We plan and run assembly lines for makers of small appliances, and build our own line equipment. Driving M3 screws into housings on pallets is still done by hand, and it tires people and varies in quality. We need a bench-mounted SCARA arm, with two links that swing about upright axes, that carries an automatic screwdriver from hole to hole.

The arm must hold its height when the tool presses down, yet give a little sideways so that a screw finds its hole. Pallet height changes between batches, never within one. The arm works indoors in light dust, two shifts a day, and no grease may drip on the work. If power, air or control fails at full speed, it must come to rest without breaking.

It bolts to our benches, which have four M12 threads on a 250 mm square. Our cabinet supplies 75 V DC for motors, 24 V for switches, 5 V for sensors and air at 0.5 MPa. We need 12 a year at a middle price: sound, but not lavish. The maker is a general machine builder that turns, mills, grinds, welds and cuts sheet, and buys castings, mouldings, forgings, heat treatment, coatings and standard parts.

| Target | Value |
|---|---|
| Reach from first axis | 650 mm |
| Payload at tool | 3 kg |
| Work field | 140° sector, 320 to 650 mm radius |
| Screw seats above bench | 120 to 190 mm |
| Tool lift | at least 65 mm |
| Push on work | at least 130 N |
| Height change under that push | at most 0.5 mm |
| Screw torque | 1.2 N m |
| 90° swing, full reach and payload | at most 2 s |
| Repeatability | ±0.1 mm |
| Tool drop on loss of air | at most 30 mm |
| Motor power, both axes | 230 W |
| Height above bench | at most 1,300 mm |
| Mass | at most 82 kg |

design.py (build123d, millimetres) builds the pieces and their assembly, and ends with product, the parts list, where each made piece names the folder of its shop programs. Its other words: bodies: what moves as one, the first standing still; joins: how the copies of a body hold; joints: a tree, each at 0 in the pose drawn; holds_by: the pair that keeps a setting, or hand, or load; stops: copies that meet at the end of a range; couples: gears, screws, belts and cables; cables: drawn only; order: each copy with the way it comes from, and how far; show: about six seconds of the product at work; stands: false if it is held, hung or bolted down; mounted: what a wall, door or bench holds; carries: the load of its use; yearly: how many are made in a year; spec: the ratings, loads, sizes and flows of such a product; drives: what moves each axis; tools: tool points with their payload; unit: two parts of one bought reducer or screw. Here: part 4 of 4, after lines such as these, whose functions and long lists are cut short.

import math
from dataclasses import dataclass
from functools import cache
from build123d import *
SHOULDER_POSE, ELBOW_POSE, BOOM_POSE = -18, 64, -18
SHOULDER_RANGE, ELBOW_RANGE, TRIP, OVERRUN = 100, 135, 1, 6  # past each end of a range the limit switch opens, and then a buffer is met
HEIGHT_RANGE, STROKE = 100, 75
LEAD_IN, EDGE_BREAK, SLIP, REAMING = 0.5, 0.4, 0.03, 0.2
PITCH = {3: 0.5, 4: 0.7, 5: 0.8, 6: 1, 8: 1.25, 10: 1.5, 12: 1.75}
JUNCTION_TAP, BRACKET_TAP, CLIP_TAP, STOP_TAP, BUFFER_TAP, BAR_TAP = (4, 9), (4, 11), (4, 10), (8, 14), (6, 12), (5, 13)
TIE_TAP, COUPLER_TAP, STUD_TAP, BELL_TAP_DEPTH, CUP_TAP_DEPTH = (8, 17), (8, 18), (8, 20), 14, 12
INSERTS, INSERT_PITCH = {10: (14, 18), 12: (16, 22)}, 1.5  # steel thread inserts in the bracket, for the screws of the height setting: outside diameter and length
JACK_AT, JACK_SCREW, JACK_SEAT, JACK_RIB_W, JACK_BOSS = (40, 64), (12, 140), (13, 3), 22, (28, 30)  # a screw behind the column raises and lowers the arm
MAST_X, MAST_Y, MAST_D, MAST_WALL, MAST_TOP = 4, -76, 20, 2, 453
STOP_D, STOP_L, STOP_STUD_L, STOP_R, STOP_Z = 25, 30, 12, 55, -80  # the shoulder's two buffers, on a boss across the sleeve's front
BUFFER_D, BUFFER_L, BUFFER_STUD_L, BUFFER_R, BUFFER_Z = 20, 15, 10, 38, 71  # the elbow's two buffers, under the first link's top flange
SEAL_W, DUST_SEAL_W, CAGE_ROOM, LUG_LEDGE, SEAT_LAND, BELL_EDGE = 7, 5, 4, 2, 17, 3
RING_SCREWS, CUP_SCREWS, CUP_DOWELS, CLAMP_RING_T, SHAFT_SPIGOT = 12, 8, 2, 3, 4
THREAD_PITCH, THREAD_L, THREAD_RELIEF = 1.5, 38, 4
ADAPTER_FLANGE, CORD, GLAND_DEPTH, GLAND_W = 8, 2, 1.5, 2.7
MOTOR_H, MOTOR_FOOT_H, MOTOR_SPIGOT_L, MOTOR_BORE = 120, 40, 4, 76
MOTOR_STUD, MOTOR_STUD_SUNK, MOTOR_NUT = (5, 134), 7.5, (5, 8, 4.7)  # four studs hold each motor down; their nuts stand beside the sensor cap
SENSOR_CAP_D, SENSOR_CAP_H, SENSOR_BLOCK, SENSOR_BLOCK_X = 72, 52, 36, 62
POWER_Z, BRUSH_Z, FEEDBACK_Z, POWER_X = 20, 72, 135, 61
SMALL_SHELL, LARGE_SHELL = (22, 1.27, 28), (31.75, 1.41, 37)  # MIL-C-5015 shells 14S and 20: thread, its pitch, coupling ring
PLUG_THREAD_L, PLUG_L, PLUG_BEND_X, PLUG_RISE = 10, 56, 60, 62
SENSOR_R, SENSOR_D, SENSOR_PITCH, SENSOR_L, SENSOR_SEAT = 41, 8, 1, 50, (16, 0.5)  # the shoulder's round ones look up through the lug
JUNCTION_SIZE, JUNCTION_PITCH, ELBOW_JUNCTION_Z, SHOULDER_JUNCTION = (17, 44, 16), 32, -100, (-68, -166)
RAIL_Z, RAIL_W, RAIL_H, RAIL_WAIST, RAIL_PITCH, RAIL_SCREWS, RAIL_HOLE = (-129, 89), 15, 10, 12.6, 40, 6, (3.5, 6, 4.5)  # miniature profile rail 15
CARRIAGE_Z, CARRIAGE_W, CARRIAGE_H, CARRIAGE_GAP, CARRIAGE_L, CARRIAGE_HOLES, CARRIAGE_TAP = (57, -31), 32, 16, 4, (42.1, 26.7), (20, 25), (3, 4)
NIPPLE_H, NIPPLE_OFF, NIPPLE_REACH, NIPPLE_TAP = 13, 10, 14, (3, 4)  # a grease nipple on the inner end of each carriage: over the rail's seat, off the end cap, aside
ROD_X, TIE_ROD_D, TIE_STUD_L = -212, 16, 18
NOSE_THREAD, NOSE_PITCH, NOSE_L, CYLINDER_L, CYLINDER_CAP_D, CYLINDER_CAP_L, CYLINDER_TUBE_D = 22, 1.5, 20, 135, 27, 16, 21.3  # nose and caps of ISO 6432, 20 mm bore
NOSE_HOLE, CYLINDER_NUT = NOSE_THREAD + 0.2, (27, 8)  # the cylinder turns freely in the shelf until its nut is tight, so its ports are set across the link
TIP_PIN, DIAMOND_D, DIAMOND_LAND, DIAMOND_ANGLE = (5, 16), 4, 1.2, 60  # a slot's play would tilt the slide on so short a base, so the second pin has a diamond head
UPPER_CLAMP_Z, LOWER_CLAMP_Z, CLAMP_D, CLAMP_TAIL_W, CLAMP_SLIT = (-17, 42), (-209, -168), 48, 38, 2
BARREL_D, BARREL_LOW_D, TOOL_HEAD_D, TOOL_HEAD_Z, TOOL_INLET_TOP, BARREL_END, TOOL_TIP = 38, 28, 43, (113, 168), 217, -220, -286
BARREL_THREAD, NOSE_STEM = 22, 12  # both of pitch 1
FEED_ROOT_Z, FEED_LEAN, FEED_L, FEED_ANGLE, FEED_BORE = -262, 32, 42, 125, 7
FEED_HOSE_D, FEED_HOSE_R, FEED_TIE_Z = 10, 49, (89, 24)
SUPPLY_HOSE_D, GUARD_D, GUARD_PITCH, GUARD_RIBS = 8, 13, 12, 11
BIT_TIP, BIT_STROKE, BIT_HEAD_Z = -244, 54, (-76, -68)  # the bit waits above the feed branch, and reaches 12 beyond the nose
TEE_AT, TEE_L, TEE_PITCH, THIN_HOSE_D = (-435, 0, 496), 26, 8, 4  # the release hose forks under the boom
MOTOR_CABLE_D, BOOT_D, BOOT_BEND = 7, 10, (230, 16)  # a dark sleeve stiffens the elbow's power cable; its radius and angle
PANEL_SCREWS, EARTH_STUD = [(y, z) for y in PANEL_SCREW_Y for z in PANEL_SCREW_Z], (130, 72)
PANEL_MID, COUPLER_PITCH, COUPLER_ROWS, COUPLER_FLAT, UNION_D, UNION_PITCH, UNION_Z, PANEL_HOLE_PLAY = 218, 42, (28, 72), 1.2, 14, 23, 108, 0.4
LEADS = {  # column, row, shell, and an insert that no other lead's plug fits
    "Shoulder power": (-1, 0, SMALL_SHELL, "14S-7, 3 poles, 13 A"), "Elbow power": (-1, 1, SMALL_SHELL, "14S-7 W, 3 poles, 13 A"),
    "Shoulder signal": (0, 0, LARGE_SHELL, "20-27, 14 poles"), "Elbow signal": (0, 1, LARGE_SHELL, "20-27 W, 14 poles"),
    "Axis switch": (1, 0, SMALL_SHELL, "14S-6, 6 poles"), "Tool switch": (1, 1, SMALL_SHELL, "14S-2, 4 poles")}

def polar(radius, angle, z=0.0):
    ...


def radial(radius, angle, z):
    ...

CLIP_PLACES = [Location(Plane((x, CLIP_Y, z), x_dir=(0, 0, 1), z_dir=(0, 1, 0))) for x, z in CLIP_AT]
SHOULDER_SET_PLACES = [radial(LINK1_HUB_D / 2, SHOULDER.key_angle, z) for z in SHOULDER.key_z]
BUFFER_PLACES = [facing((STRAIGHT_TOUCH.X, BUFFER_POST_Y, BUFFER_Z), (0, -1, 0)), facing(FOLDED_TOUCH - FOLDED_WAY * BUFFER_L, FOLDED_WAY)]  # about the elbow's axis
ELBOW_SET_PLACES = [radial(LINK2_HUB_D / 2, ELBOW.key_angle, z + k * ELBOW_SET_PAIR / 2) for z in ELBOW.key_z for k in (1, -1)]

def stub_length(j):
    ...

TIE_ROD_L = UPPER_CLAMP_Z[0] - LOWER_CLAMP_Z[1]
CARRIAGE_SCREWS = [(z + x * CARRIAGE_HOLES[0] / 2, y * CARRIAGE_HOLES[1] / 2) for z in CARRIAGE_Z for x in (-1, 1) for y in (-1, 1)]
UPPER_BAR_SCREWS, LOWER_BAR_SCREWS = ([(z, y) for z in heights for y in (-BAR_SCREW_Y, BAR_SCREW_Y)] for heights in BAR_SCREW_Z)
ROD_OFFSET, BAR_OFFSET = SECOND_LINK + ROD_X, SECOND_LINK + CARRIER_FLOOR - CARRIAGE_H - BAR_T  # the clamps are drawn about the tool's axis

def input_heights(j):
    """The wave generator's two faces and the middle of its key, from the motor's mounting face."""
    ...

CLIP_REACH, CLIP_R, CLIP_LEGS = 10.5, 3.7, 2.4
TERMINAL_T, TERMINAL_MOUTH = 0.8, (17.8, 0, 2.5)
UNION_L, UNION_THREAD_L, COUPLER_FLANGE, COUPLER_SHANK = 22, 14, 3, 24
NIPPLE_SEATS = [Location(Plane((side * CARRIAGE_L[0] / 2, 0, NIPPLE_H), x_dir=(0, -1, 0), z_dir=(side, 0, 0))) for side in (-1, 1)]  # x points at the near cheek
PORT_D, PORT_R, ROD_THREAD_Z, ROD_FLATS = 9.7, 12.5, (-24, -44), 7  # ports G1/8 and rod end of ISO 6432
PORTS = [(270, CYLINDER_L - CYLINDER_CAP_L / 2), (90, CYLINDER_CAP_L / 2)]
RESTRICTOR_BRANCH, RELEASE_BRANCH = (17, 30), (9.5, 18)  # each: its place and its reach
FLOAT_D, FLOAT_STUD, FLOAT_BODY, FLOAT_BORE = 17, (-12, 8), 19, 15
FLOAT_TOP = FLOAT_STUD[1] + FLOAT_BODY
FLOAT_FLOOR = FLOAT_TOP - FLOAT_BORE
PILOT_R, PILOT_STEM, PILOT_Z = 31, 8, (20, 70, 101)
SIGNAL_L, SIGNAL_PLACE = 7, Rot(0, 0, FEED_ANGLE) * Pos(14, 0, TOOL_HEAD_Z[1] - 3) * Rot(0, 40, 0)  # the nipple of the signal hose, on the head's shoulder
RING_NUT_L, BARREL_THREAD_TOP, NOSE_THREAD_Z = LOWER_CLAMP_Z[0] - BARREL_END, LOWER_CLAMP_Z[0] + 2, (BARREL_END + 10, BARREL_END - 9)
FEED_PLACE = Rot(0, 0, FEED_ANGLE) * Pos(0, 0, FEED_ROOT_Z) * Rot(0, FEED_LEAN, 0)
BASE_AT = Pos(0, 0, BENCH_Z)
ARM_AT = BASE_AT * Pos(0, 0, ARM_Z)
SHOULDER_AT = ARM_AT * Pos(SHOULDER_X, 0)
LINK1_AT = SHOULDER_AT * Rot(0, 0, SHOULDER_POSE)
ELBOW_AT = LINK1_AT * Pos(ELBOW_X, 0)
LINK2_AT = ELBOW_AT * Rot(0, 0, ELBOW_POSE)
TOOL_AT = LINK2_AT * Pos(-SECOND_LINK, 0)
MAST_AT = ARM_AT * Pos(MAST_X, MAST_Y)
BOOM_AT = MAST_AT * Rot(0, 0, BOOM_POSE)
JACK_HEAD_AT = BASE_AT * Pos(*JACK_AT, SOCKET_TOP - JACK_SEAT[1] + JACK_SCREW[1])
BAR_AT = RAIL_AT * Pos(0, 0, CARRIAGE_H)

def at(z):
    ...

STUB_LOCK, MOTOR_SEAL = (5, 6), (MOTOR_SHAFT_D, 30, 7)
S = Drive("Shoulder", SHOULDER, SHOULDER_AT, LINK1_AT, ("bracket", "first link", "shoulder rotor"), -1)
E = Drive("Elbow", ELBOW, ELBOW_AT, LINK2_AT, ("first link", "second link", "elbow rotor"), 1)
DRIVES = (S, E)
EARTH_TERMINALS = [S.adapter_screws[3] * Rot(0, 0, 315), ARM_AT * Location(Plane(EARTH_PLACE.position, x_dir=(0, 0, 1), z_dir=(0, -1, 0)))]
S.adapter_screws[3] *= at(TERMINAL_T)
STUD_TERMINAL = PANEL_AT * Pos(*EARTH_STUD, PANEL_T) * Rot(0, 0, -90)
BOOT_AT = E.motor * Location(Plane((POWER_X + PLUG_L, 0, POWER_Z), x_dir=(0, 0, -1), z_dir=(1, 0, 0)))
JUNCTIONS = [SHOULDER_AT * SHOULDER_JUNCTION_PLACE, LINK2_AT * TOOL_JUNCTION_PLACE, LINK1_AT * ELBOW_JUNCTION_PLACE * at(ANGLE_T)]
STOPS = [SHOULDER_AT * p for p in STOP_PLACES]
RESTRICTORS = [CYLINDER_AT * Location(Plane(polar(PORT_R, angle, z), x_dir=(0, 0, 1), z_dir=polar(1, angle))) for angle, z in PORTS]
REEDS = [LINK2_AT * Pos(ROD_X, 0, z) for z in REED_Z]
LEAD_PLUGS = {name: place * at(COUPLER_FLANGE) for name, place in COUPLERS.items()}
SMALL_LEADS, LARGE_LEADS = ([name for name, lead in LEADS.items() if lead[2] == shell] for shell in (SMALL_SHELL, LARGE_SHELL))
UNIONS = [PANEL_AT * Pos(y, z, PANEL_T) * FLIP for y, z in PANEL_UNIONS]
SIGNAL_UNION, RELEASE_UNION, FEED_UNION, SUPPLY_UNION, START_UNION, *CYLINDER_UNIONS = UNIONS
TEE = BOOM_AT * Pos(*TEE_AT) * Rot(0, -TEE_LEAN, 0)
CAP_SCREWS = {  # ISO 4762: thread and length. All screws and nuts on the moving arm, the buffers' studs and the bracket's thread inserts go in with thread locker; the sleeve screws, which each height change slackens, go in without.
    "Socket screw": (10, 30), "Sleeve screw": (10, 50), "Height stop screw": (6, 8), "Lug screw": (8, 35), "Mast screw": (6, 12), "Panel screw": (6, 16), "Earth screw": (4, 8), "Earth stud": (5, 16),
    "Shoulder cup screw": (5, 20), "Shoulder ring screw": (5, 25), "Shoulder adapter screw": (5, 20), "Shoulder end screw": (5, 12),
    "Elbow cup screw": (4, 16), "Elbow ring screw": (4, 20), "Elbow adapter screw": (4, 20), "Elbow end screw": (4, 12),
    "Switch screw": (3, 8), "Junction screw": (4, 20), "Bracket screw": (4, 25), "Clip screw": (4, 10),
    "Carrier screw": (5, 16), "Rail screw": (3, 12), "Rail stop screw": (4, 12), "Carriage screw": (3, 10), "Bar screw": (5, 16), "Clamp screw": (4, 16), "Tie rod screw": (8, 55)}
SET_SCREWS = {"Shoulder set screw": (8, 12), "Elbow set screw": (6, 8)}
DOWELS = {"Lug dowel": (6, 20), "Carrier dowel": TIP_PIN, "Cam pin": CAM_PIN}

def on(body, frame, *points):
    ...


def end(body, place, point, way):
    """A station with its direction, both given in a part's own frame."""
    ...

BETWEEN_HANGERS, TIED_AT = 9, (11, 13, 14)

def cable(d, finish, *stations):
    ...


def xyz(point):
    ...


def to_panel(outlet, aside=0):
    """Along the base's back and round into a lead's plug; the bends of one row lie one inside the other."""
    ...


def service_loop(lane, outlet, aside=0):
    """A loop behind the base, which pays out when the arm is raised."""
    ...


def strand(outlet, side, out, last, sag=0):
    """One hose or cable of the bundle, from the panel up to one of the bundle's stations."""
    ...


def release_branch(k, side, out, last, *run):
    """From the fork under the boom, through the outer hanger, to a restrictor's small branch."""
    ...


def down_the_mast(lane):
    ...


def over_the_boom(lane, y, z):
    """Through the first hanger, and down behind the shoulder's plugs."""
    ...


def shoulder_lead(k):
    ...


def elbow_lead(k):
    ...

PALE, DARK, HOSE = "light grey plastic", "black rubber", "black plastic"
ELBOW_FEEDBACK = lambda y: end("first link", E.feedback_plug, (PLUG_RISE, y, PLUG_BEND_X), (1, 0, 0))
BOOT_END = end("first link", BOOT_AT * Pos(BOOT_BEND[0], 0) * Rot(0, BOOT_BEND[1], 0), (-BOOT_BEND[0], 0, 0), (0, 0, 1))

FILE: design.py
# Electrics. The controller stands in a cabinet of its own, with the fuses. Every lead ends in a plug with a cable clamp, on a closed coupler of the base's
# connector panel; each coupler has an insert or a key position of its own, so that no plug fits another.
#   75 V DC, fused 8 A, from the cabinet's isolating transformer and rectifier, through the drive contactor, to two 4-quadrant amplifiers of 6 A, 10 A peak:
#     shoulder motor, 150 W, 2.7 A rated: amplifier 1, limited to 4.1 A, own slow fuse 3.15 A; shoulder power lead, 2 x 1.5 mm2 and earth, 13 A contacts;
#     elbow motor, 80 W, 1.5 A rated: amplifier 2, limited to 2.2 A, own slow fuse 2 A; elbow power lead, 2 x 1.5 mm2 and earth, 13 A contacts.
#     Each amplifier trips by I2t after 3 s at its limit, and each motor has a 120 C thermal switch in the stop chain.
#   5 V DC, fused 1 A, from the logic supply: both 1000-line encoders (0.12 A each), to counters 1 and 2; the tachometers go to their amplifiers.
#     Each feedback plug has 14 poles: 5 V, 0 V, A, /A, B, /B, index, /index, 2 for the tachometer, 2 for the thermal switch, 2 for the screens.
#     Shoulder signal lead: one cable of 6 screened pairs; elbow signal lead: 4 pairs for the encoder in one cable, and 2 in another.
#   24 V DC, fused 2 A, from the control supply: a limit switch and a home switch on each axis (15 mA each), through the junction blocks to the axis switch lead;
#     two reed switches on the cylinder, through the carrier's junction block to the tool switch lead; the stop chain.
#   Homing: the home switch tells on which side of its cam edge the axis stands, the axis creeps to that edge, and the next index pulse is the zero.
#     The edge needs only to pick one motor turn, which is 3.6 degrees at the shoulder and 4.5 at the elbow.
#   Stop chain: a limit switch holds its relay only while the cam's lobe covers it, and drops it 1 degree past either end of the range, or if its lead breaks.
#     Both relays, both thermal switches, the amplifiers' fault contacts and the cabinet's latching stop button lie in series with a stop relay. When the chain
#     opens, the relay cuts the 24 V of all valves and of the air dump valve, and switches both amplifiers to zero speed at twice their limits, 8.2 and 4.4 A
#     (57 and 66 V across armatures of 7 and 15 ohm). From full speed the shoulder then stands in 0.11 s and 5.3 degrees, the elbow in 6.5 degrees; after a limit
#     switch, 0.9 and 1.7 J reach the buffers. The contactor drops 0.3 s later, or at once on an amplifier's fault; it cuts the 75 V and shorts both armatures.
#     That alone stops the axes in 15 and 20 degrees. The upright axes carry no weight and have no brakes; the buffers take a wholly unbraked arm.
#     The reset button only closes the chain again; nothing moves until the separate start button is pressed.
#   Earth: the power cables' third core to each motor; a lead from the shoulder power plug to the panel's stud, and so to the base; a bonding lead from the
#     shoulder's adapter to the bracket. The paint is masked under each terminal.
#   Air, 0.5 MPa, through the dump valve and a soft-start valve to spring-return valves in the cabinet: the feed union blows screws to the nose, the supply union
#     feeds the screwdriver, and the start union starts it and sends its bit down. The signal union brings the motor's air pressure back to a pressure switch;
#     it falls when the clutch shuts the air off at the set torque. A fall before the screw's time window reports a jam, and none a stripped or missing screw.
#   Slide: a 5/3 valve, whose middle position vents both hoses, works the cylinder through two unions (157 N down, 132 N up). The release union has the air behind
#     the soft-start valve, and holds the check valves of both restrictors open. In a stop they shut in both chambers, and the slide rests within 25 mm; the
#     restrictors' buttons free it. On start the soft-start valve passes 3.5 l/min, so that the slide rises at 0.13 m/s even if its upper chamber is empty, and
#     at no more than its usual 0.3 m/s; it opens fully only once the upper reed switch has closed.
#   Hoses and cables slide in the boom's hangers, and draw their slack from the loops behind the column; a tie on the mast takes the pale cables' weight.
#     The tool's bundle is free from the panel to the tool. The release hose's fork is tied into it and slides with it, so its two branches take no pull.
CABLES = [
    cable(MOTOR_CABLE_D, PALE, end("bracket", S.power_plug, (0, 0, PLUG_L), (0, 0, 1)), *on("bracket", ARM_AT, (-32, -112, 268)), *down_the_mast(0), *service_loop(0, "Shoulder power")),
    cable(MOTOR_CABLE_D, PALE, end("bracket", S.feedback_plug, (PLUG_RISE, 0, PLUG_BEND_X), (1, 0, 0)), *on("bracket", ARM_AT, (-27, -92, 300)), *down_the_mast(1), *service_loop(1, "Shoulder signal")),
    cable(6, PALE, ELBOW_FEEDBACK(3.2), *on("first link", ELBOW_AT, (152, 0, 455), (212, -20, 398), (273, -35, 348), (339, -55, 396)),
          *on("bracket", ELBOW_AT, (373, -62, 490), (415, -56, 536)), *over_the_boom(2, 4, 4), *service_loop(2, "Elbow signal", -3.2)),
    cable(6, PALE, ELBOW_FEEDBACK(-3.2), *on("first link", ELBOW_AT, (150, -10, 452), (220, -40, 384), (288, -65, 324), (341, -82, 300)),
          *on("bracket", ELBOW_AT, (402, -90, 335), (427, -88, 402), (434, -62, 495)), *over_the_boom(3, 0, -4), *service_loop(3, "Elbow signal", 3.2)),
    cable(MOTOR_CABLE_D, PALE, end("first link", BOOT_AT, (0, 0, 0), (0, 0, 1)), BOOT_END, *on("first link", ELBOW_AT, (245, -28, 224), (307, -68, 246), (370, -102, 310)),
          *on("bracket", ELBOW_AT, (402, -106, 418), (412, -84, 500)), *over_the_boom(4, -4, 4), *service_loop(4, "Elbow power")),
    cable(3.4, DARK, end("bracket", EARTH_TERMINALS[0], TERMINAL_MOUTH, (1, 0, 0)), *on("bracket", ARM_AT, (-128, -97, 248), (-126, -76, 200)),
          end("bracket", EARTH_TERMINALS[1], TERMINAL_MOUTH, (-1, 0, 0))),
    cable(3.4, DARK, end("base", STUD_TERMINAL, TERMINAL_MOUTH, (1, 0, 0)), end("base", STUD_TERMINAL, (44, 8, 34), (0, 0, 1)), end("base", STUD_TERMINAL, (44, 27, 80), (0, 1, 0)),
          end("base", LEAD_PLUGS["Shoulder power"], (-5.3, 0, PLUG_L), (0, 0, -1))),
    *[cable(2.5, DARK, *lead(k)) for lead in (shoulder_lead, elbow_lead) for k in range(2)],
    cable(5, DARK, end("first link", JUNCTIONS[2], (JUNCTION_SIZE[1] / 2, 0, 9), (1, 0, 0)), *on("first link", LINK1_AT, (-432, 54, -100), (-380, 60, -95), (-338, 45, -55)),
          *[end("first link", LINK1_AT * p, (CLIP_REACH, 0, CLIP_R), (0, 1, 0)) for p in CLIP_PLACES], *on("first link", LINK1_AT, (-30, 50, -8), (35, 50, -18)),
          *on("bracket", ARM_AT, (-52, 58, -50), (-22, 84, -56), (-18, 104, -84), (-46, 88, -104)), end("bracket", JUNCTIONS[0], (JUNCTION_SIZE[1] / 2, 0, 9), (-1, 0, 0))),
    cable(6, DARK, end("bracket", JUNCTIONS[0], (-JUNCTION_SIZE[1] / 2, 0, 9), (-1, 0, 0)), *on("bracket", ARM_AT, (-46, 76, -238)),
          *on("base", BASE_AT, (0, 112, 170), (70, 100, 150), (135, 52, 112), (190, 46, 68), (250, 105, 44)), *to_panel("Axis switch")),
    cable(6, DARK, *strand("Tool switch", 7.2, 1.2, 14), *on("second link", LINK2_AT, (-245, 62, 180), (-200, 46, 135)), end("second link", JUNCTIONS[1], (JUNCTION_SIZE[1] / 2, -3, 9), (-1, 0, 0))),
    cable(2.5, DARK, end("second link", REEDS[0], (13.5, 0, 8), (0, 0, 1)), *on("second link", LINK2_AT, (-190, 9, 150), (-180, 24, 128)), end("second link", JUNCTIONS[1], (JUNCTION_SIZE[1] / 2, 4, 9), (-1, 0, 0))),
    cable(4, DARK, end("second link", REEDS[1], (13.5, 0, -8), (0, 0, -1)), *on("second link", LINK2_AT, (-186, -4, 166), (-162, -14, 146), (-152, -10, 112), (-150, 18, 78), (-160, 32, 65)),
          end("second link", JUNCTIONS[1], (6, JUNCTION_SIZE[2] / 2, 9), (0, -1, 0))),
    cable(FEED_HOSE_D, "dark grey plastic", *strand(FEED_UNION, 0, 6.2, 14), *on("slide", TOOL_AT, (-24, 46, 150)),
          *[end("slide", TOOL_AT, polar(FEED_HOSE_R, FEED_ANGLE, z), (0, 0, -1)) for z in FEED_TIE_Z], *on("slide", TOOL_AT, (-35, 56, -70), (-42, 77, -137), (-35, 56, -181)),
          end("slide", TOOL_AT * FEED_PLACE, (0, 0, FEED_L), (0, 0, -1))),
    cable(SUPPLY_HOSE_D, HOSE, *strand(SUPPLY_UNION, -6.4, -1.2, 11), *on("second link", LINK2_AT, (-165, -10, 430), (-226, -8, 410)),
          *[end("slide", TOOL_AT, (0, 0, TOOL_INLET_TOP + up), (0, 0, -1)) for up in (GUARD_RIBS * GUARD_PITCH, 0)]),
    cable(THIN_HOSE_D, HOSE, *strand(START_UNION, 0.6, -1.6, 14), *on("slide", TOOL_AT, (-20, 36, 170)), end("slide", TOOL_AT, polar(PILOT_R, FEED_ANGLE, PILOT_Z[2]), (0, 0, -1))),
    cable(6, HOSE, *strand(CYLINDER_UNIONS[0], -1.6, -7.2, 11), *on("second link", LINK2_AT, (-150, -16, 415), (-205, -29, 365)), end("second link", RESTRICTORS[0], (RESTRICTOR_BRANCH[1], 0, RESTRICTOR_BRANCH[0]), (-1, 0, 0))),
    cable(6, HOSE, *strand(CYLINDER_UNIONS[1], 5, -5.6, 14), *on("second link", LINK2_AT, (-232, 44, 195)), end("second link", RESTRICTORS[1], (RESTRICTOR_BRANCH[1], 0, RESTRICTOR_BRANCH[0]), (-1, 0, 0))),
    cable(THIN_HOSE_D, PALE, *strand(SIGNAL_UNION, -8.2, 5.2, 14), *on("slide", TOOL_AT, (-20, 36, 200)), end("slide", TOOL_AT * SIGNAL_PLACE, (0, 0, SIGNAL_L), (0, 0, -1))),
    cable(THIN_HOSE_D, PALE, *strand(RELEASE_UNION, -6.8, -7.3, BETWEEN_HANGERS, sag=20), end("boom", TEE, (TEE_L / 2, 0, 0), (-1, 0, 0))),
    cable(THIN_HOSE_D, PALE, *release_branch(0, -6.8, -7.3, 11, (-154, -21, 416), (-213, -31, 366))),
    cable(THIN_HOSE_D, PALE, *release_branch(1, 9.5, -3.3, 14, (-224, 50, 192))),
]


# ======== The product
def copies(name, *numbers):
    """Copies 1 to n of a piece, or first to last."""
    first, last = (1, *numbers)[-2:] if numbers else (1, 1)
    return [f"{name}-{k}" for k in range(first, last + 1)]


def thread(male, d, pitch, start, finish):
    return {"male": male, "d": d, "pitch": pitch, "from": xyz(start), "to": xyz(finish)}


def along_z(male, d, pitch, z0, z1, place=Location()):
    return thread(male, d, pitch, (place * at(z0)).position, (place * at(z1)).position)


def made(name, material, finish, *threads):
    return {name: {"folder": name.lower().replace(" ", "_"), "material": material, "finish": finish, **({"threads": list(threads)} if threads else {})}}


def bought(name, sold_as, material, finish, grams, *threads, **more):
    return {name: {"bought": sold_as, "material": material, "finish": finish, "grams": grams, **({"threads": list(threads)} if threads else {}), **more}}


GREEN, MOTOR_GREY, OLIVE, BRIGHT, BLACKENED, ANODISED = "#b9d68c paint", "#c9cfc4 paint", "#2b2e28 paint", "steel", "blackened steel", "black anodised"
PORT_PITCH = 0.907
MOTORS = {name: f"DC servo motor {watts} W 75 V 3000 rpm, 4 poles of ferrite Y30, with tachometer, thermal switch and 1000-line encoder with index" for name, watts in (("Shoulder", 150), ("Elbow", 80))}
REDUCERS = {"Shoulder": ("strain wave reducer, cup component set 32, 100 to 1, 137 N m, with two dowel holes 5 H7", 445, 178, 267),
            "Elbow": ("strain wave reducer, cup component set 25, 80 to 1, 63 N m, with two dowel holes 4 H7", 210, 84, 126)}
BEARINGS = {"Shoulder": ("taper roller bearing 32008, 40 x 68 x 19", 89, 181), "Elbow": ("taper roller bearing 32007, 35 x 62 x 18", 73, 147)}
CYLINDER = "round air cylinder 20 x 75, double acting, magnetic piston, ISO 6432, rear cushion screw"
SCREWDRIVER = "screwdriver spindle with air motor, 2 N m, 1000 rpm, shut-off clutch with signal port, bit stroke, pilot start valve and hose guard"
POWER_PLUG = "keyed round plug MIL-C-5015 14S-7, straight, 3 poles, 13 A, with cable clamp and sleeve"
GUIDE = "profile rail and carriage miniature 15, preloaded, 218 long, with two standard carriages of 4.61 kN"
HOSE_SIZES = {"Feed": FEED_HOSE_D, "Supply": SUPPLY_HOSE_D, "Cylinder": 6, **dict.fromkeys(("Start", "Signal", "Release"), THIN_HOSE_D)}


def shell_thread(male, shell, z0, z1, place=Location()):
    return along_z(male, *shell[:2], z0, z1, place)


def lead_pieces(name):
    _, _, shell, insert = LEADS[name]
    return {**bought(f"{name} coupler", f"keyed through-panel coupler MIL-C-5015 {insert}", "aluminium A380", OLIVE, 2 * shell[2],
                     shell_thread(True, shell, COUPLER_FLANGE, COUPLER_FLANGE + PLUG_THREAD_L), shell_thread(True, shell, 0, -COUPLER_SHANK)),
            **bought(f"{name} plug", f"keyed round plug MIL-C-5015 {insert}, straight, with cable clamp", "aluminium A380", OLIVE, 2 * shell[2], shell_thread(False, shell, 0, PLUG_THREAD_L + 1))}


def drive_pieces(d):
    n, j = d.name, d.j
    (gears, ring_g, cup_g, plug_g), (bearing, outer_g, inner_g), shaft_end = REDUCERS[n], BEARINGS[n], input_heights(j)[0] + 0.5
    seal = lambda name, bore, outside, w=SEAL_W, grams=16: bought(name, f"radial shaft seal {bore} x {outside} x {w}, NBR", "rubber NBR", "black rubber", grams)
    return {
        **made(f"{n} shaft", "alloy steel 42CrMo4", BRIGHT, along_z(True, j.thread, THREAD_PITCH, j.stub_top - THREAD_L, j.stub_top + 1 - THREAD_RELIEF)),
        **made(f"{n} spacer", "steel C45", BRIGHT),
        **made(f"{n} distance ring", "steel C45", BRIGHT),
        **made(f"{n} cam", "steel C45", BLACKENED),
        **made(f"{n} stub nut", "steel C45", BRIGHT, along_z(False, j.thread, THREAD_PITCH, 0, stub_length(j))),
        **made(f"{n} clamp ring", "alloy steel 42CrMo4", BRIGHT),
        **made(f"{n} adapter", "aluminium 6061-T6", GREEN),
        **bought(f"{n} bearing cup", bearing, "bearing steel 100Cr6", BRIGHT, outer_g),
        **bought(f"{n} bearing cone", bearing, "bearing steel 100Cr6", BRIGHT, inner_g),
        **seal(f"{n} upper seal", j.spacer_d, j.seal_d),
        **seal(f"{n} dust seal", j.spacer_d, j.seal_d, DUST_SEAL_W, 8),
        **seal(f"{n} lower seal", j.stub_d, j.bearing_d),
        **bought(f"{n} cup dowel", "hardened dowel pin {} m6 x {}, steel, ISO 8734".format(*j.dowel), "bearing steel 100Cr6", BRIGHT, round(0.006 * j.dowel[0] ** 2 * j.dowel[1], 1)),
        **bought(f"{n} key", "parallel key DIN 6885 A {} x {} x {}".format(*j.key), "steel C45", BRIGHT, round(0.0075 * math.prod(j.key[:3]))),
        **bought(f"{n} input key", "parallel key DIN 6885 A {0} x {0} x {1}".format(*j.input_key), "steel C45", BRIGHT, round(0.0075 * j.input_key[0] ** 2 * j.input_key[1], 1)),
        **bought(f"{n} ring gear", gears, "ductile iron", BRIGHT, ring_g),
        **bought(f"{n} flexspline", gears, "alloy steel 42CrMo4", BRIGHT, cup_g),
        **bought(f"{n} wave generator", gears, "bearing steel 100Cr6", BRIGHT, plug_g),
        **bought(f"{n} end washer", f"penny washer M{j.screw} x {4 * j.screw}", "mild steel S235", "zinc steel", 2),
        f"{n} gear O-ring": {"bought": f"ORING {j.ring_d}x{CORD}"},
        f"{n} motor O-ring": {"bought": f"ORING {j.spigot_d}x{CORD}"},
        **bought(f"{n} motor", MOTORS[n], "aluminium A356", MOTOR_GREY, 1870, shell_thread(True, SMALL_SHELL, 0, PLUG_THREAD_L, radial(POWER_X, 0, POWER_Z))),
        **bought(f"{n} rating plate", MOTORS[n], "aluminium 5052-H32", "#3a3a3c paint", 3),
        **bought(f"{n} armature", MOTORS[n], "steel C45 shaft, laminations of electrical steel M270-35A, copper winding", "copper", 950, along_z(False, j.screw, PITCH[j.screw], shaft_end, shaft_end + 12)),
        **bought(f"{n} brush", MOTORS[n], "bakelite", "black plastic", 15),
        **bought(f"{n} yoke", MOTORS[n], "mild steel S235", BRIGHT, 390),
        **bought(f"{n} magnet", MOTORS[n], "ferrite", "dark grey", 55),
        **bought(f"{n} motor front bearing", MOTORS[n], "bearing steel 100Cr6", BRIGHT, 65),
        **bought(f"{n} motor rear bearing", MOTORS[n], "bearing steel 100Cr6", BRIGHT, 32),
        **bought(f"{n} motor seal", MOTORS[n], "rubber NBR", "black rubber", 4),
        **bought(f"{n} code disc", MOTORS[n], "stainless steel 304", BRIGHT, 20),
        **bought(f"{n} encoder board", MOTORS[n], "FR4", "green plastic", 20),
        **bought(f"{n} sensor cap", MOTORS[n], "aluminium A356", MOTOR_GREY, 210, shell_thread(True, LARGE_SHELL, 0, PLUG_THREAD_L, radial(SENSOR_BLOCK_X, 0, FEEDBACK_Z - MOTOR_H))),
    }


PIECES = {
    **made("Base", "cast iron", GREEN),
    **made("Column", "structural steel S355", BRIGHT),
    **made("Column cap", "aluminium 6061-T6", "aluminium"),
    **made("Thrust ring", "mild steel S235", BRIGHT),
    **made("Bracket", "aluminium A356", GREEN),
    **made("Shoulder lug", "cast iron", GREEN),
    **made("First link", "aluminium A356", GREEN),
    **made("Second link", "aluminium A356", GREEN),
    **made("Switch bracket", "mild steel S235", "zinc steel"),
    **made("Carrier", "steel C45", BLACKENED),
    **made("Rail stop", "steel C45", BLACKENED),
    **made("Slide bar", "steel C45", BLACKENED),
    **made("Tie rod", "steel C45", BRIGHT, along_z(True, 8, PITCH[8], TIE_ROD_L + 3, TIE_ROD_L + TIE_STUD_L)),
    **made("Upper clamp", "aluminium 6061-T6", ANODISED, along_z(False, 8, PITCH[8], UPPER_CLAMP_Z[0], UPPER_CLAMP_Z[0] + STUD_TAP[1], Pos(ROD_OFFSET, 0))),
    **made("Lower clamp", "aluminium 6061-T6", ANODISED),
    **made("Mast", "structural steel S355", GREEN),
    **made("Boom post", "mild steel S235", GREEN),
    **made("Boom", "mild steel S235", GREEN),
    **made("Hose hanger", "mild steel S235", GREEN),
    **made("Connector panel", "mild steel S235", GREEN),
    **drive_pieces(S),
    **drive_pieces(E),
    **{name: {"bought": f"ISO4762 M{d}x{length}"} for name, (d, length) in CAP_SCREWS.items()},
    **{name: {"bought": f"ISO4026 M{d}x{length}"} for name, (d, length) in SET_SCREWS.items()},
    **{name: {"bought": f"ISO2338 {d}x{length}"} for name, (d, length) in DOWELS.items()},
    "Bench bolt": {"bought": "ISO4017 M12x60"},
    "Bench washer": {"bought": "ISO7089 M12"},
    "Filler bolt": {"bought": "ISO4017 M8x8"},
    "Port bolt": {"bought": "ISO4017 M6x6"},
    "Jack screw": {"bought": "ISO4017 M{}x{}".format(*JACK_SCREW)},
    "Motor stud": {"bought": "ROD M{}x{}".format(*MOTOR_STUD)},
    "Motor nut": {"bought": "ISO4032 M5", "finish": BLACKENED},
    "Switch nut": {"bought": "ISO4035 M8x1"},
    "Earth nut": {"bought": "ISO7040 M5"},
    "Rod nut": {"bought": "ISO4035 M8"},
    **bought("Sleeve insert", "steel thread insert M10, M14 x 1.5 outside, 18 long", "steel C45", "zinc steel", 11,
             along_z(False, 10, PITCH[10], 0, INSERTS[10][1]), along_z(True, INSERTS[10][0], INSERT_PITCH, 0, INSERTS[10][1])),
    **bought("Jack insert", "steel thread insert M12, M16 x 1.5 outside, 22 long", "steel C45", "zinc steel", 15,
             along_z(False, 12, PITCH[12], 0, INSERTS[12][1]), along_z(True, INSERTS[12][0], INSERT_PITCH, 0, INSERTS[12][1])),
    **bought("Filler washer", "flat sealing ring DIN 7603 8 x 12 x 1, copper, for M8", "copper", "copper", 0.6),
    **bought("Stub lock screw", "brass-tipped set screw M5 x 6", "steel C45", BLACKENED, 0.7, along_z(True, STUB_LOCK[0], PITCH[STUB_LOCK[0]], 0, 1.2 - STUB_LOCK[1])),
    **bought("Datum pin", "hardened dowel pin 10 m6 x 40, steel, ISO 8734", "bearing steel 100Cr6", BLACKENED, 24),
    **bought("Carrier diamond pin", "hardened diamond locating pin {} m6 x {}, steel, head {:g}".format(*TIP_PIN, DIAMOND_D - SLIP), "bearing steel 100Cr6", BRIGHT, 2),
    **bought("Shoulder buffer", "polyurethane buffer 25 x 30, 90 Shore A, on a steel plate with a stud M8 x 12", "TPU", "#c9d3a3 plastic", 28, along_z(True, STOP_TAP[0], PITCH[STOP_TAP[0]], 0, -STOP_STUD_L)),
    **bought("Elbow buffer", "polyurethane buffer 20 x 15, 90 Shore A, on a steel plate with a stud M6 x 10", "TPU", "black rubber", 12, along_z(True, BUFFER_TAP[0], PITCH[BUFFER_TAP[0]], 0, -BUFFER_STUD_L)),
    **bought("Power plug", POWER_PLUG, "aluminium A380", OLIVE, 55, shell_thread(False, SMALL_SHELL, 0, PLUG_THREAD_L + 1)),
    **bought("Feedback plug", "keyed round plug MIL-C-5015 20-27, angled, 14 poles", "aluminium A380", OLIVE, 120, shell_thread(False, LARGE_SHELL, 0, PLUG_THREAD_L + 1)),
    **bought("Cable sleeve", POWER_PLUG, "rubber CR", "black rubber", 3),
    **bought("Shoulder switch", "inductive proximity switch M8 x 1, flush, 24 V, 2 mm, normally open", "brass C360", "nickel", 15, along_z(True, SENSOR_D, SENSOR_PITCH, 0, 3 - SENSOR_L)),
    **bought("Elbow switch", "inductive proximity switch, flat, 24 V, 2 mm, normally open", "PBT-GF30", "dark grey plastic", 6),
    **bought("Junction block", "sensor junction block, 24 V, 4 ways", "PA6", "black plastic", 20),
    **bought("Cable clip", "P-clip for 5 mm cable, M4", "PA6", "black plastic", 1),
    **bought("Earth terminal", "insulated ring terminal M5, 2.5 mm2", "copper", "tin", 1),
    **bought("Small earth terminal", "insulated ring terminal M4, 2.5 mm2", "copper", "tin", 1),
    **bought("Rail", GUIDE, "bearing steel 100Cr6", BRIGHT, 231),
    **bought("Carriage", GUIDE, "bearing steel 100Cr6", BRIGHT, 59, *[along_z(False, 3, PITCH[3], CARRIAGE_H, CARRIAGE_H - CARRIAGE_TAP[1], p) for p in GridLocations(*CARRIAGE_HOLES, 2, 2)],
             *[along_z(False, NIPPLE_TAP[0], PITCH[NIPPLE_TAP[0]], 0, -NIPPLE_TAP[1], p) for p in NIPPLE_SEATS]),
    **bought("Grease nipple", "elbow grease nipple M3, cupped, for miniature carriages", "brass C360", "nickel", 4, along_z(True, NIPPLE_TAP[0], PITCH[NIPPLE_TAP[0]], 0, 1 - NIPPLE_TAP[1])),
    **bought("Air cylinder", CYLINDER, "stainless steel 304", "aluminium", 190, along_z(True, NOSE_THREAD, NOSE_PITCH, 0, -NOSE_L),
             *[along_z(False, PORT_D, PORT_PITCH, 0, -6, radial(PORT_R, angle, z)) for angle, z in PORTS]),
    **bought("Cylinder nut", "nose nut M22 x 1.5 for a round air cylinder, hexagon 27, 8 thick", "steel C45", BLACKENED, 16, along_z(False, NOSE_THREAD, NOSE_PITCH, 0, CYLINDER_NUT[1])),
    **bought("Piston rod", CYLINDER, "stainless steel 304", BRIGHT, 85, along_z(True, 8, PITCH[8], *ROD_THREAD_Z)),
    **bought("Flow restrictor", "one-way flow restrictor with piloted check valve and vent button, G1/8, 6 mm hose, 4 mm pilot hose", "brass C360", "nickel", 40, along_z(True, PORT_D, PORT_PITCH, 0, -5)),
    **bought("Release tee", "push-in Y fitting for 4 mm hose", "PBT-GF30", "light grey plastic", 3),
    **bought("Reed switch", "reed switch 24 V on a spring clip for a 20 mm cylinder", "PA6", "black plastic", 2, flexible=True),
    **bought("Rod coupler", "self-aligning rod coupler M8", "steel C45", BLACKENED, 40, along_z(True, 8, PITCH[8], *FLOAT_STUD), along_z(False, 8, PITCH[8], FLOAT_TOP, FLOAT_FLOOR)),
    **bought("Screwdriver barrel", SCREWDRIVER, "aluminium 6061-T6", "aluminium", 420, along_z(True, BARREL_THREAD, 1, BARREL_THREAD_TOP, BARREL_END),
             along_z(False, NOSE_STEM, 1, BARREL_END, NOSE_THREAD_Z[0] + 2)),
    **bought("Screwdriver head", SCREWDRIVER, "aluminium 6061-T6", "#4a4c4e paint", 130),
    **bought("Screwdriver spindle", SCREWDRIVER, "alloy steel 42CrMo4", BRIGHT, 420),
    **bought("Screwdriver bit", SCREWDRIVER, "tool steel O1", BRIGHT, 24),
    **bought("Ring nut", "slotted ring nut M22 x 1", "steel C45", BLACKENED, 25, along_z(False, BARREL_THREAD, 1, 0, RING_NUT_L)),
    **bought("Nose nut", "thin lock nut M12 x 1", "steel C45", BLACKENED, 4, along_z(False, NOSE_STEM, 1, 0, 4)),
    **bought("Feed nose", "screw feed nose for M3, with spring jaws, stem M12 x 1", "stainless steel 420", BRIGHT, 95, along_z(True, NOSE_STEM, 1, *NOSE_THREAD_Z)),
    **bought("Hose guard", SCREWDRIVER, "rubber CR", "black rubber", 10),
    **bought("Cable hanger", "double-loop cable tie 4.8 x 200", "PA6", "white plastic", 2, flexible=True),
    **bought("Bundle tie", "cable tie 4.8 x 200", "PA6", "white plastic", 1, flexible=True),
    **bought("Feed hose tie", "cable tie 4.8 x 250", "PA6", "white plastic", 2, flexible=True),
    **bought("Small tie", "cable tie 4.8 x 120", "PA6", "white plastic", 1, flexible=True),
    **bought("Tee tie", "cable tie 4.8 x 200", "PA6", "white plastic", 1, flexible=True),
    **bought("Mast tie", "cable tie 4.8 x 200", "PA6", "white plastic", 1, flexible=True),
    **{name: piece for lead in LEADS for name, piece in lead_pieces(lead).items()},
    **bought("Small coupler nut", "panel nut 7/8-20 UNEF", "brass C360", "nickel", 8, shell_thread(False, SMALL_SHELL, 0, 4)),
    **bought("Large coupler nut", "panel nut 1 1/4-18 UNEF", "brass C360", "nickel", 15, shell_thread(False, LARGE_SHELL, 0, 4)),
    **{name: piece for use, d in HOSE_SIZES.items()
       for name, piece in bought(f"{use} union", f"bulkhead union M14 x 1 for {d} mm hose", "brass C360", "nickel", 20, along_z(True, UNION_D, 1, 0, UNION_THREAD_L)).items()},
    **bought("Union nut", "panel nut M14 x 1", "brass C360", "nickel", 3, along_z(False, UNION_D, 1, 0, 4)),
}


def own(d, *names):
    """One copy each of a joint's own pieces."""
    return [f"{d.name} {name}-1" for name in names]


def shared(d, name, each=1):
    """That joint's copies of a piece which both have."""
    first = DRIVES.index(d) * each
    return copies(name, first + 1, first + each)


def motor_unit(d):
    """The copies of a servo motor that stand still, and those that turn."""
    case = own(d, "motor", "yoke", "rating plate", "motor front bearing", "motor rear bearing", "motor seal", "encoder board", "sensor cap")
    return [*case, *copies(f"{d.name} brush", 2), *copies(f"{d.name} magnet", 4)], own(d, "armature", "code disc")


def set_screws(d):
    return copies(f"{d.name} set screw", len(SHOULDER_SET_PLACES if d is S else ELBOW_SET_PLACES))

def fixed_side(d):
    n = d.name
    return [*own(d, "upper seal", "dust seal", "lower seal", "ring gear", "gear O-ring", "adapter", "motor O-ring"), *copies(f"{n} bearing cup", 2), *copies(f"{n} ring screw", RING_SCREWS),
            *copies(f"{n} adapter screw", 4), *motor_unit(d)[0], *shared(d, "Motor stud", 4), *shared(d, "Motor nut", 4),
            *shared(d, "Power plug"), *shared(d, "Feedback plug"), *copies(f"{n} switch", 2)]


def output_side(d):
    n = d.name
    return [*own(d, "shaft", "spacer", "distance ring", "cam", "stub nut", "flexspline", "clamp ring"), *copies(f"{n} bearing cone", 2), *copies(f"{n} key", 2),
            *set_screws(d), *copies(f"{n} cup screw", CUP_SCREWS), *copies(f"{n} cup dowel", CUP_DOWELS), *shared(d, "Stub lock screw"), *shared(d, "Cam pin", 2)]


def rotor(d):
    return [*motor_unit(d)[1], *own(d, "wave generator", "input key", "end washer", "end screw")]


def drive_joins(d, housing, lug, link):
    n = d.name
    return [[f"{n} bearing cup-1", housing, "press"], [f"{n} bearing cup-2", lug, "press"], [f"{n} upper seal-1", housing, "press"], [f"{n} lower seal-1", lug, "press"],
            [f"{n} dust seal-1", lug, "press"], *[[piece, f"{n} shaft-1", "press"] for piece in (f"{n} bearing cone-1", *copies(f"{n} cup dowel", CUP_DOWELS))],
            *[[pin, link, "press"] for pin in shared(d, "Cam pin", 2)], [shared(d, "Cam pin", 2)[0], f"{n} cam-1", "press"]]


def way(frame, direction):
    return [round(v, 4) for v in (frame * Pos(*direction)).position - frame.position]


def put(names, direction, travel, frame=Location()):
    return {"put": [names] if isinstance(names, str) else names, "from": way(frame, direction), "travel": travel}


def group(name, first, *steps):
    return {"group": name, "steps": [{"put": [first] if isinstance(first, str) else first}, *steps]}


ABOVE, BELOW, LEFT, RIGHT, NEAR, FAR = (0, 0, 1), (0, 0, -1), (-1, 0, 0), (1, 0, 0), (0, -1, 0), (0, 1, 0)


def drive_steps(d, link):
    """From the outer rings to the plugs: the link slides into the fork with its cam, the shaft comes down through it, the lower bearing closes it, then reducer and motor."""
    n, name = d.name, d.name.lower()
    return [
        put(own(d, "upper seal"), ABOVE, 130), put(f"{n} bearing cup-1", ABOVE, 115), put(own(d, "dust seal"), BELOW, 45), put(f"{n} bearing cup-2", BELOW, 40),
        group(link.lower(), f"{link}-1", *[put("Datum pin-1", BELOW, 20)] * (d is S), put(shared(d, "Cam pin", 2), BELOW, 12), put(own(d, "cam"), BELOW, 12)),
        put(f"@{link.lower()}", LEFT, 130, d.output),
        group(f"{name} shaft", own(d, "shaft"), put(copies(f"{n} cup dowel", CUP_DOWELS), ABOVE, 14), put(f"{n} bearing cone-1", BELOW, 360), put(own(d, "spacer"), BELOW, 340),
              put(copies(f"{n} key", 2), RIGHT, 12, d.shaft)),
        put(f"@{name} shaft", ABOVE, 440),
        put(own(d, "distance ring"), BELOW, 75), put(f"{n} bearing cone-2", BELOW, 65), put(own(d, "stub nut"), BELOW, 50), put(own(d, "lower seal"), BELOW, 75),
        put(shared(d, "Stub lock screw"), FAR, 12, d.output), put(set_screws(d), RIGHT, 16, d.shaft),
        put(own(d, "flexspline"), ABOVE, 45), put(own(d, "clamp ring"), ABOVE, 40), put(copies(f"{n} cup screw", CUP_SCREWS), ABOVE, 55),
        put(own(d, "ring gear"), ABOVE, 20), put(copies(f"{n} ring screw", RING_SCREWS), ABOVE, 30), put(own(d, "gear O-ring"), ABOVE, 15), put(own(d, "adapter"), ABOVE, 20),
        *([put("Earth terminal-1", ABOVE, 25)] if d is S else []),
        put(copies(f"{n} adapter screw", 4), ABOVE, 35), put(own(d, "motor O-ring"), ABOVE, 10),
        group(f"{name} motor", sum(motor_unit(d), []), put(own(d, "input key"), RIGHT, 10, d.motor), put(own(d, "wave generator"), BELOW, 25),
              put(own(d, "end washer"), BELOW, 10), put(own(d, "end screw"), BELOW, 16)),
        put(f"@{name} motor", ABOVE, 50), put(shared(d, "Motor stud", 4), ABOVE, 135), put(shared(d, "Motor nut", 4), ABOVE, 12),
        put(shared(d, "Power plug") + ["Cable sleeve-1"] * (d is E), RIGHT, 15, d.motor), put(shared(d, "Feedback plug"), RIGHT, 15, d.motor),
    ]


TIP_PINS = ["Carrier dowel-1", "Carrier diamond pin-1"]
ORDER = [
    {"put": ["Base-1"]},
    group("panel", "Connector panel-1", put("Earth stud-1", LEFT, 20), put("Earth terminal-2", RIGHT, 14), put("Earth nut-1", RIGHT, 14),
          put([*[f"{name} coupler-1" for name in LEADS], *[f"{use} union-1" for use in HOSE_SIZES], "Cylinder union-2"], RIGHT, 30),
          put([*copies("Small coupler nut", len(SMALL_LEADS)), *copies("Large coupler nut", len(LARGE_LEADS)), *copies("Union nut", len(UNIONS))], LEFT, 24)),
    put("@panel", RIGHT, 40), put(copies("Panel screw", len(PANEL_SCREWS)), RIGHT, 20),
    put(copies("Bench washer", 4), ABOVE, 10), put(copies("Bench bolt", 4), ABOVE, 75),
    group("column", "Column-1", put("Column cap-1", ABOVE, 15)), put("@column", ABOVE, 190), put(copies("Socket screw", 3), NEAR, 50),
    put("Thrust ring-1", ABOVE, 540),
    group("bracket", "Bracket-1", put(copies("Sleeve insert", 2), FAR, 30), put("Jack insert-1", ABOVE, 32)), put("@bracket", ABOVE, 540), put("Jack screw-1", ABOVE, 50), put(copies("Sleeve screw", 2), NEAR, 60), put("Height stop screw-1", FAR, 15),
    put(copies("Lug dowel", 2), LEFT, 15),
    group("lug", "Shoulder lug-1", put("Junction block-1", FAR, 10), put(copies("Junction screw", 2), FAR, 25)),
    put("@lug", LEFT, 30), put(copies("Lug screw", 4), LEFT, 40),
    *[put(f"Shoulder buffer-{k + 1}", ABOVE, 16, place) for k, place in enumerate(STOPS)],
    *drive_steps(S, "First link"),
    put(copies("Shoulder switch", 2), BELOW, 45), put(copies("Switch nut", 2), BELOW, 16),
    put("Small earth terminal-1", NEAR, 10), put("Earth screw-1", NEAR, 12), put(copies("Cable clip", 2), FAR, 10, LINK1_AT), put(copies("Clip screw", 2), FAR, 15, LINK1_AT),
    *[put(f"Elbow buffer-{k + 1}", ABOVE, 14, ELBOW_AT * place) for k, place in enumerate(BUFFER_PLACES)],
    *drive_steps(E, "Second link"),
    group("elbow switches", "Switch bracket-1", put(copies("Elbow switch", 2), ABOVE, 15), put(copies("Switch screw", 4), ABOVE, 15)),
    put("@elbow switches", LEFT, 30, LINK1_AT), put("Junction block-3", LEFT, 30, LINK1_AT), put(copies("Bracket screw", 2), LEFT, 30, LINK1_AT),
    put(TIP_PINS, LEFT, 12, LINK2_AT),
    group("carrier", "Carrier-1", put(["Port bolt-1", "Filler washer-1"], NEAR, 10, LINK2_AT), put("Filler bolt-1", NEAR, 16, LINK2_AT),
          put("Junction block-2", FAR, 10, LINK2_AT), put(copies("Junction screw", 3, 4), FAR, 25, LINK2_AT)),
    put("@carrier", LEFT, 20, LINK2_AT), put(copies("Carrier screw", 4), LEFT, 45, LINK2_AT),
    put("Rail-1", LEFT, 60, LINK2_AT), put(copies("Rail screw", RAIL_SCREWS), LEFT, 60, LINK2_AT),
    put(["Air cylinder-1", "Piston rod-1"], ABOVE, 60), put("Cylinder nut-1", BELOW, 40), put("Rod nut-2", BELOW, 20),
    group("upper carriage", "Carriage-1", put("Grease nipple-1", BELOW, 8)), put("@upper carriage", BELOW, 220),
    group("lower carriage", "Carriage-2", put("Grease nipple-2", ABOVE, 8)), put("@lower carriage", BELOW, 140),
    put("Rail stop-1", BELOW, 10), put(copies("Rail stop screw", 2), BELOW, 16),
    group("clamps", "Upper clamp-1", put("Tie rod-1", BELOW, 25), put("Lower clamp-1", BELOW, 10), put("Tie rod screw-1", BELOW, 60), put("Rod nut-1", ABOVE, 10), put("Rod coupler-1", ABOVE, 25),
          put("Slide bar-1", RIGHT, 10, LINK2_AT), put(copies("Bar screw", len(UPPER_BAR_SCREWS + LOWER_BAR_SCREWS)), RIGHT, 22, LINK2_AT)),
    {"put": ["@clamps"], "path": [[0, 0, -FLOAT_BODY], way(LINK2_AT, (-50, 0, 0))]},  # the piston rod is screwed into the coupler by its flats, and locked with its nut
    put(copies("Carriage screw", len(CARRIAGE_SCREWS)), LEFT, 14, LINK2_AT),
    put("Flow restrictor-1", NEAR, 10, LINK2_AT), put("Flow restrictor-2", FAR, 10, LINK2_AT), put(copies("Reed switch", 2), RIGHT, 25, LINK2_AT),
    put(["Screwdriver barrel-1", "Screwdriver head-1", "Screwdriver spindle-1", "Screwdriver bit-1", "Hose guard-1"], ABOVE, 400), put("Ring nut-1", BELOW, 40), put(copies("Clamp screw", 2), NEAR, 20, LINK2_AT),
    group("nose", "Feed nose-1", put("Nose nut-1", ABOVE, 18)), put("@nose", BELOW, 50),
    put("Mast-1", NEAR, 20), put(copies("Mast screw", 2), NEAR, 30),
    group("boom", "Boom post-1", put("Boom-1", ABOVE, 10), put(copies("Hose hanger", 2), BELOW, 25)), put("@boom", ABOVE, 90),
    put([f"{name} plug-1" for name in LEADS], RIGHT, 15),
    put("Release tee-1", NEAR, 15, BOOM_AT),
    {"put": ["Cable hanger-1", *copies("Bundle tie", len(TIED_AT)), "Feed hose tie-1", "Small tie-1", "Mast tie-1", "Tee tie-1"], "in_place": "tied"},
]


def hinge(name, fixed, moves, frame, **more):
    return {"name": name, "type": "hinge", "on": fixed, "moves": moves, "at": xyz(frame.position), "axis": [0, 0, 1], **more}


def drive_a_screw(shoulder, elbow, turns, seconds):
    return [{"move": {"shoulder": shoulder, "elbow": elbow}, "seconds": seconds}, {"move": {"slide": STROKE}, "seconds": 0.4},
            {"move": {"spindle": -360 * turns, "bit": BIT_STROKE}, "seconds": 0.5, "steady": True}, {"move": {"slide": 0, "bit": 0}, "seconds": 0.4}]


BOOM_FOLLOWS = 0.8  # the hoses draw the boom round after the arm, by no fixed ratio
JACK_RATIO = -PITCH[JACK_SCREW[0]] / 360
SHOULDER_LIMITS = [-SHOULDER_RANGE - SHOULDER_POSE, SHOULDER_RANGE - SHOULDER_POSE]
TOOL_POINT = xyz((TOOL_AT * at(TOOL_TIP)).position)

product = {
    "name": "Assembly arm with automatic screwdriver",
    "yearly": 12,
    "pieces": PIECES,
    "bodies": {
        "base": ["Base-1"],
        "bracket": ["Bracket-1", *copies("Sleeve insert", 2), "Jack insert-1", *copies("Sleeve screw", 2), "Shoulder lug-1", *copies("Lug dowel", 2), *copies("Lug screw", 4), *fixed_side(S), "Junction block-1", *copies("Junction screw", 2),
                    *copies("Shoulder buffer", 2), *copies("Switch nut", 2), "Earth terminal-1", "Small earth terminal-1", "Earth screw-1", "Mast-1", *copies("Mast screw", 2), "Mast tie-1"],
        "jack": ["Jack screw-1"],
        "boom": ["Boom post-1", "Boom-1", "Cable hanger-1", *copies("Hose hanger", 2), "Release tee-1", "Tee tie-1"],  # fork and tie are not fast to the boom: they ride on the bundle
        "shoulder rotor": rotor(S),
        "first link": ["First link-1", "Datum pin-1", *output_side(S), *fixed_side(E), *copies("Elbow buffer", 2), "Switch bracket-1", *copies("Switch screw", 4), "Junction block-3",
                       *copies("Bracket screw", 2), *copies("Cable clip", 2), *copies("Clip screw", 2), "Cable sleeve-1"],
        "elbow rotor": rotor(E),
        "second link": ["Second link-1", *output_side(E), "Carrier-1", *TIP_PINS, *copies("Carrier screw", 4), "Rail-1", *copies("Rail screw", RAIL_SCREWS), "Port bolt-1", "Filler washer-1", "Filler bolt-1",
                        "Rail stop-1", *copies("Rail stop screw", 2), "Air cylinder-1", "Cylinder nut-1", *copies("Flow restrictor", 2), *copies("Reed switch", 2), "Junction block-2", *copies("Junction screw", 3, 4),
                        *copies("Bundle tie", len(TIED_AT))],  # these ties ride on the hoses
        "slide": ["Slide bar-1", *copies("Carriage", 2), *copies("Grease nipple", 2), *copies("Carriage screw", len(CARRIAGE_SCREWS)), *copies("Bar screw", len(UPPER_BAR_SCREWS + LOWER_BAR_SCREWS)),
                  "Piston rod-1", "Rod coupler-1", *copies("Rod nut", 2), "Upper clamp-1", "Lower clamp-1", "Tie rod-1", "Tie rod screw-1", *copies("Clamp screw", 2),
                  "Screwdriver barrel-1", "Screwdriver head-1", "Ring nut-1", "Nose nut-1", "Feed nose-1", "Feed hose tie-1", "Small tie-1", "Hose guard-1"],
        "spindle": ["Screwdriver spindle-1"],
        "bit": ["Screwdriver bit-1"],
    },
    "joins": [
        ["Column-1", "Base-1", "clamp"], ["Thrust ring-1", "Base-1", "rests"], ["Column cap-1", "Column-1", "press"], *[[dowel, "Bracket-1", "press"] for dowel in copies("Lug dowel", 2)],
        *drive_joins(S, "Bracket-1", "Shoulder lug-1", "First link-1"), *drive_joins(E, "First link-1", "First link-1", "Second link-1"),
        *[[dowel, "Second link-1", "press"] for dowel in TIP_PINS],
        *[[switch, "Air cylinder-1", "clamp"] for switch in copies("Reed switch", 2)],
        ["Datum pin-1", "First link-1", "press"],
        ["Screwdriver barrel-1", "Upper clamp-1", "clamp"], ["Boom-1", "Boom post-1", "weld"], *[[eye, "Boom-1", "weld"] for eye in copies("Hose hanger", 2)],
        ["Cable hanger-1", "Boom-1", "tie"], *[[tie, "Screwdriver barrel-1", "tie"] for tie in ("Feed hose tie-1", "Small tie-1")], ["Mast tie-1", "Mast-1", "tie"],
        ["Tee tie-1", "Release tee-1", "tie"],
    ],
    "joints": [
        # With the two sleeve screws slack the arm stands on the jack screw, which is turned with a spanner; the sleeve screws then clamp it.
        hinge("jack", "base", "jack", JACK_HEAD_AT, range=[HEIGHT_RANGE / JACK_RATIO, 0], lifts_off=True),
        {"name": "height", "type": "slide", "on": "base", "moves": "bracket", "at": xyz(ARM_AT.position), "axis": [0, 0, 1], "range": [0, HEIGHT_RANGE], "holds_by": ["Bracket-1", "Column-1"]},
        hinge("shoulder", "bracket", "first link", SHOULDER_AT, range=SHOULDER_LIMITS),
        hinge("shoulder rotor", "bracket", "shoulder rotor", S.motor),
        hinge("elbow", "first link", "second link", ELBOW_AT, range=[-ELBOW_POSE, ELBOW_RANGE - ELBOW_POSE]),
        hinge("elbow rotor", "first link", "elbow rotor", E.motor),
        {"name": "slide", "type": "slide", "on": "second link", "moves": "slide", "at": xyz(BAR_AT.position), "axis": [0, 0, -1], "range": [0, STROKE]},
        hinge("spindle", "slide", "spindle", TOOL_AT),
        {"name": "bit", "type": "slide", "on": "spindle", "moves": "bit", "at": xyz(TOOL_AT.position), "axis": [0, 0, -1], "range": [0, BIT_STROKE]},
        # The boom turns freely in its mast and has no stop; this range is what the hoses ask of it
        hinge("boom", "bracket", "boom", MAST_AT * at(MAST_TOP), range=[BOOM_FOLLOWS * limit for limit in SHOULDER_LIMITS], lifts_off=True),
    ],
    "stops": [
        {"joint": "height", "at": 0, "between": ["Bracket-1", "Thrust ring-1"]}, {"joint": "height", "at": HEIGHT_RANGE, "between": ["Bracket-1", "Height stop screw-1"]},
        *[{"joint": "slide", "at": stroke, "between": ["Piston rod-1", "Air cylinder-1"]} for stroke in (0, STROKE)],
        *[{"joint": "bit", "at": stroke, "between": ["Screwdriver bit-1", "Screwdriver spindle-1"]} for stroke in (0, BIT_STROKE)],
    ],
    "couples": [
        *[{"follows": f"{d.name.lower()} rotor", "drive": d.name.lower(), "ratio": -d.j.ratio, "between": own(d, "wave generator", "flexspline"), "unit": True} for d in DRIVES],
        {"follows": "height", "drive": "jack", "ratio": JACK_RATIO, "between": ["Jack insert-1", "Jack screw-1"]},
        {"follows": "boom", "drive": "shoulder", "ratio": BOOM_FOLLOWS, "cable": True},
    ],
    "drives": [  # motors: 0.48 and 0.25 N m through 100 and 80 to 1, at 70 per cent
        {"joint": "shoulder", "by": own(S, "motor", "armature"), "rated": 33, "peak": 50, "speed": 90, "brake": False},
        {"joint": "elbow", "by": own(E, "motor", "armature"), "rated": 14, "peak": 21, "speed": 120, "brake": False},
        {"joint": "slide", "by": ["Air cylinder-1", "Piston rod-1"], "rated": 130, "peak": 150, "speed": 300, "brake": False},
        {"joint": "spindle", "by": ["Screwdriver barrel-1", "Screwdriver spindle-1"], "rated": 1, "peak": 2, "speed": 6000, "brake": False},
        {"joint": "bit", "by": ["Screwdriver spindle-1", "Screwdriver bit-1"], "rated": 30, "peak": 40, "speed": 150, "brake": False},  # 0.5 MPa on its 10 mm head, less the spring
    ],
    "tools": [{"on": "Feed nose-1", "at": TOOL_POINT, "payload_kg": 3}],
    "carries": [{"on": ["Feed nose-1"], "newtons": 30}],
    "cables": CABLES,
    "order": ORDER,
    "show": [*drive_a_screw(65, -35, 4, 1.2), *drive_a_screw(-40, 45, 8, 1.9), {"move": {"shoulder": 0, "elbow": 0}, "seconds": 0.9}],
    "stands": False,
    "mounted": ["Base-1", *copies("Bench bolt", 4)],
    "spec": {
        "grams": 82000,
        "volts": 75, "watts": 230,
        "loads": [{"on": "Feed nose-1", "newtons": 157, "way": [0, 0, 1], "at": TOOL_POINT}, {"joint": "shoulder", "newton_metres": 50}, {"joint": "elbow", "newton_metres": 21},
                  {"in": "Air cylinder-1", "bar": 5}],
        "flows": [{"of": "air", "bar": 0.5, "in": xyz((TOOL_AT * FEED_PLACE * at(FEED_L - 3)).position), "out": xyz((TOOL_AT * at(TOOL_TIP + 3)).position), "bore": 5}],
    },
}
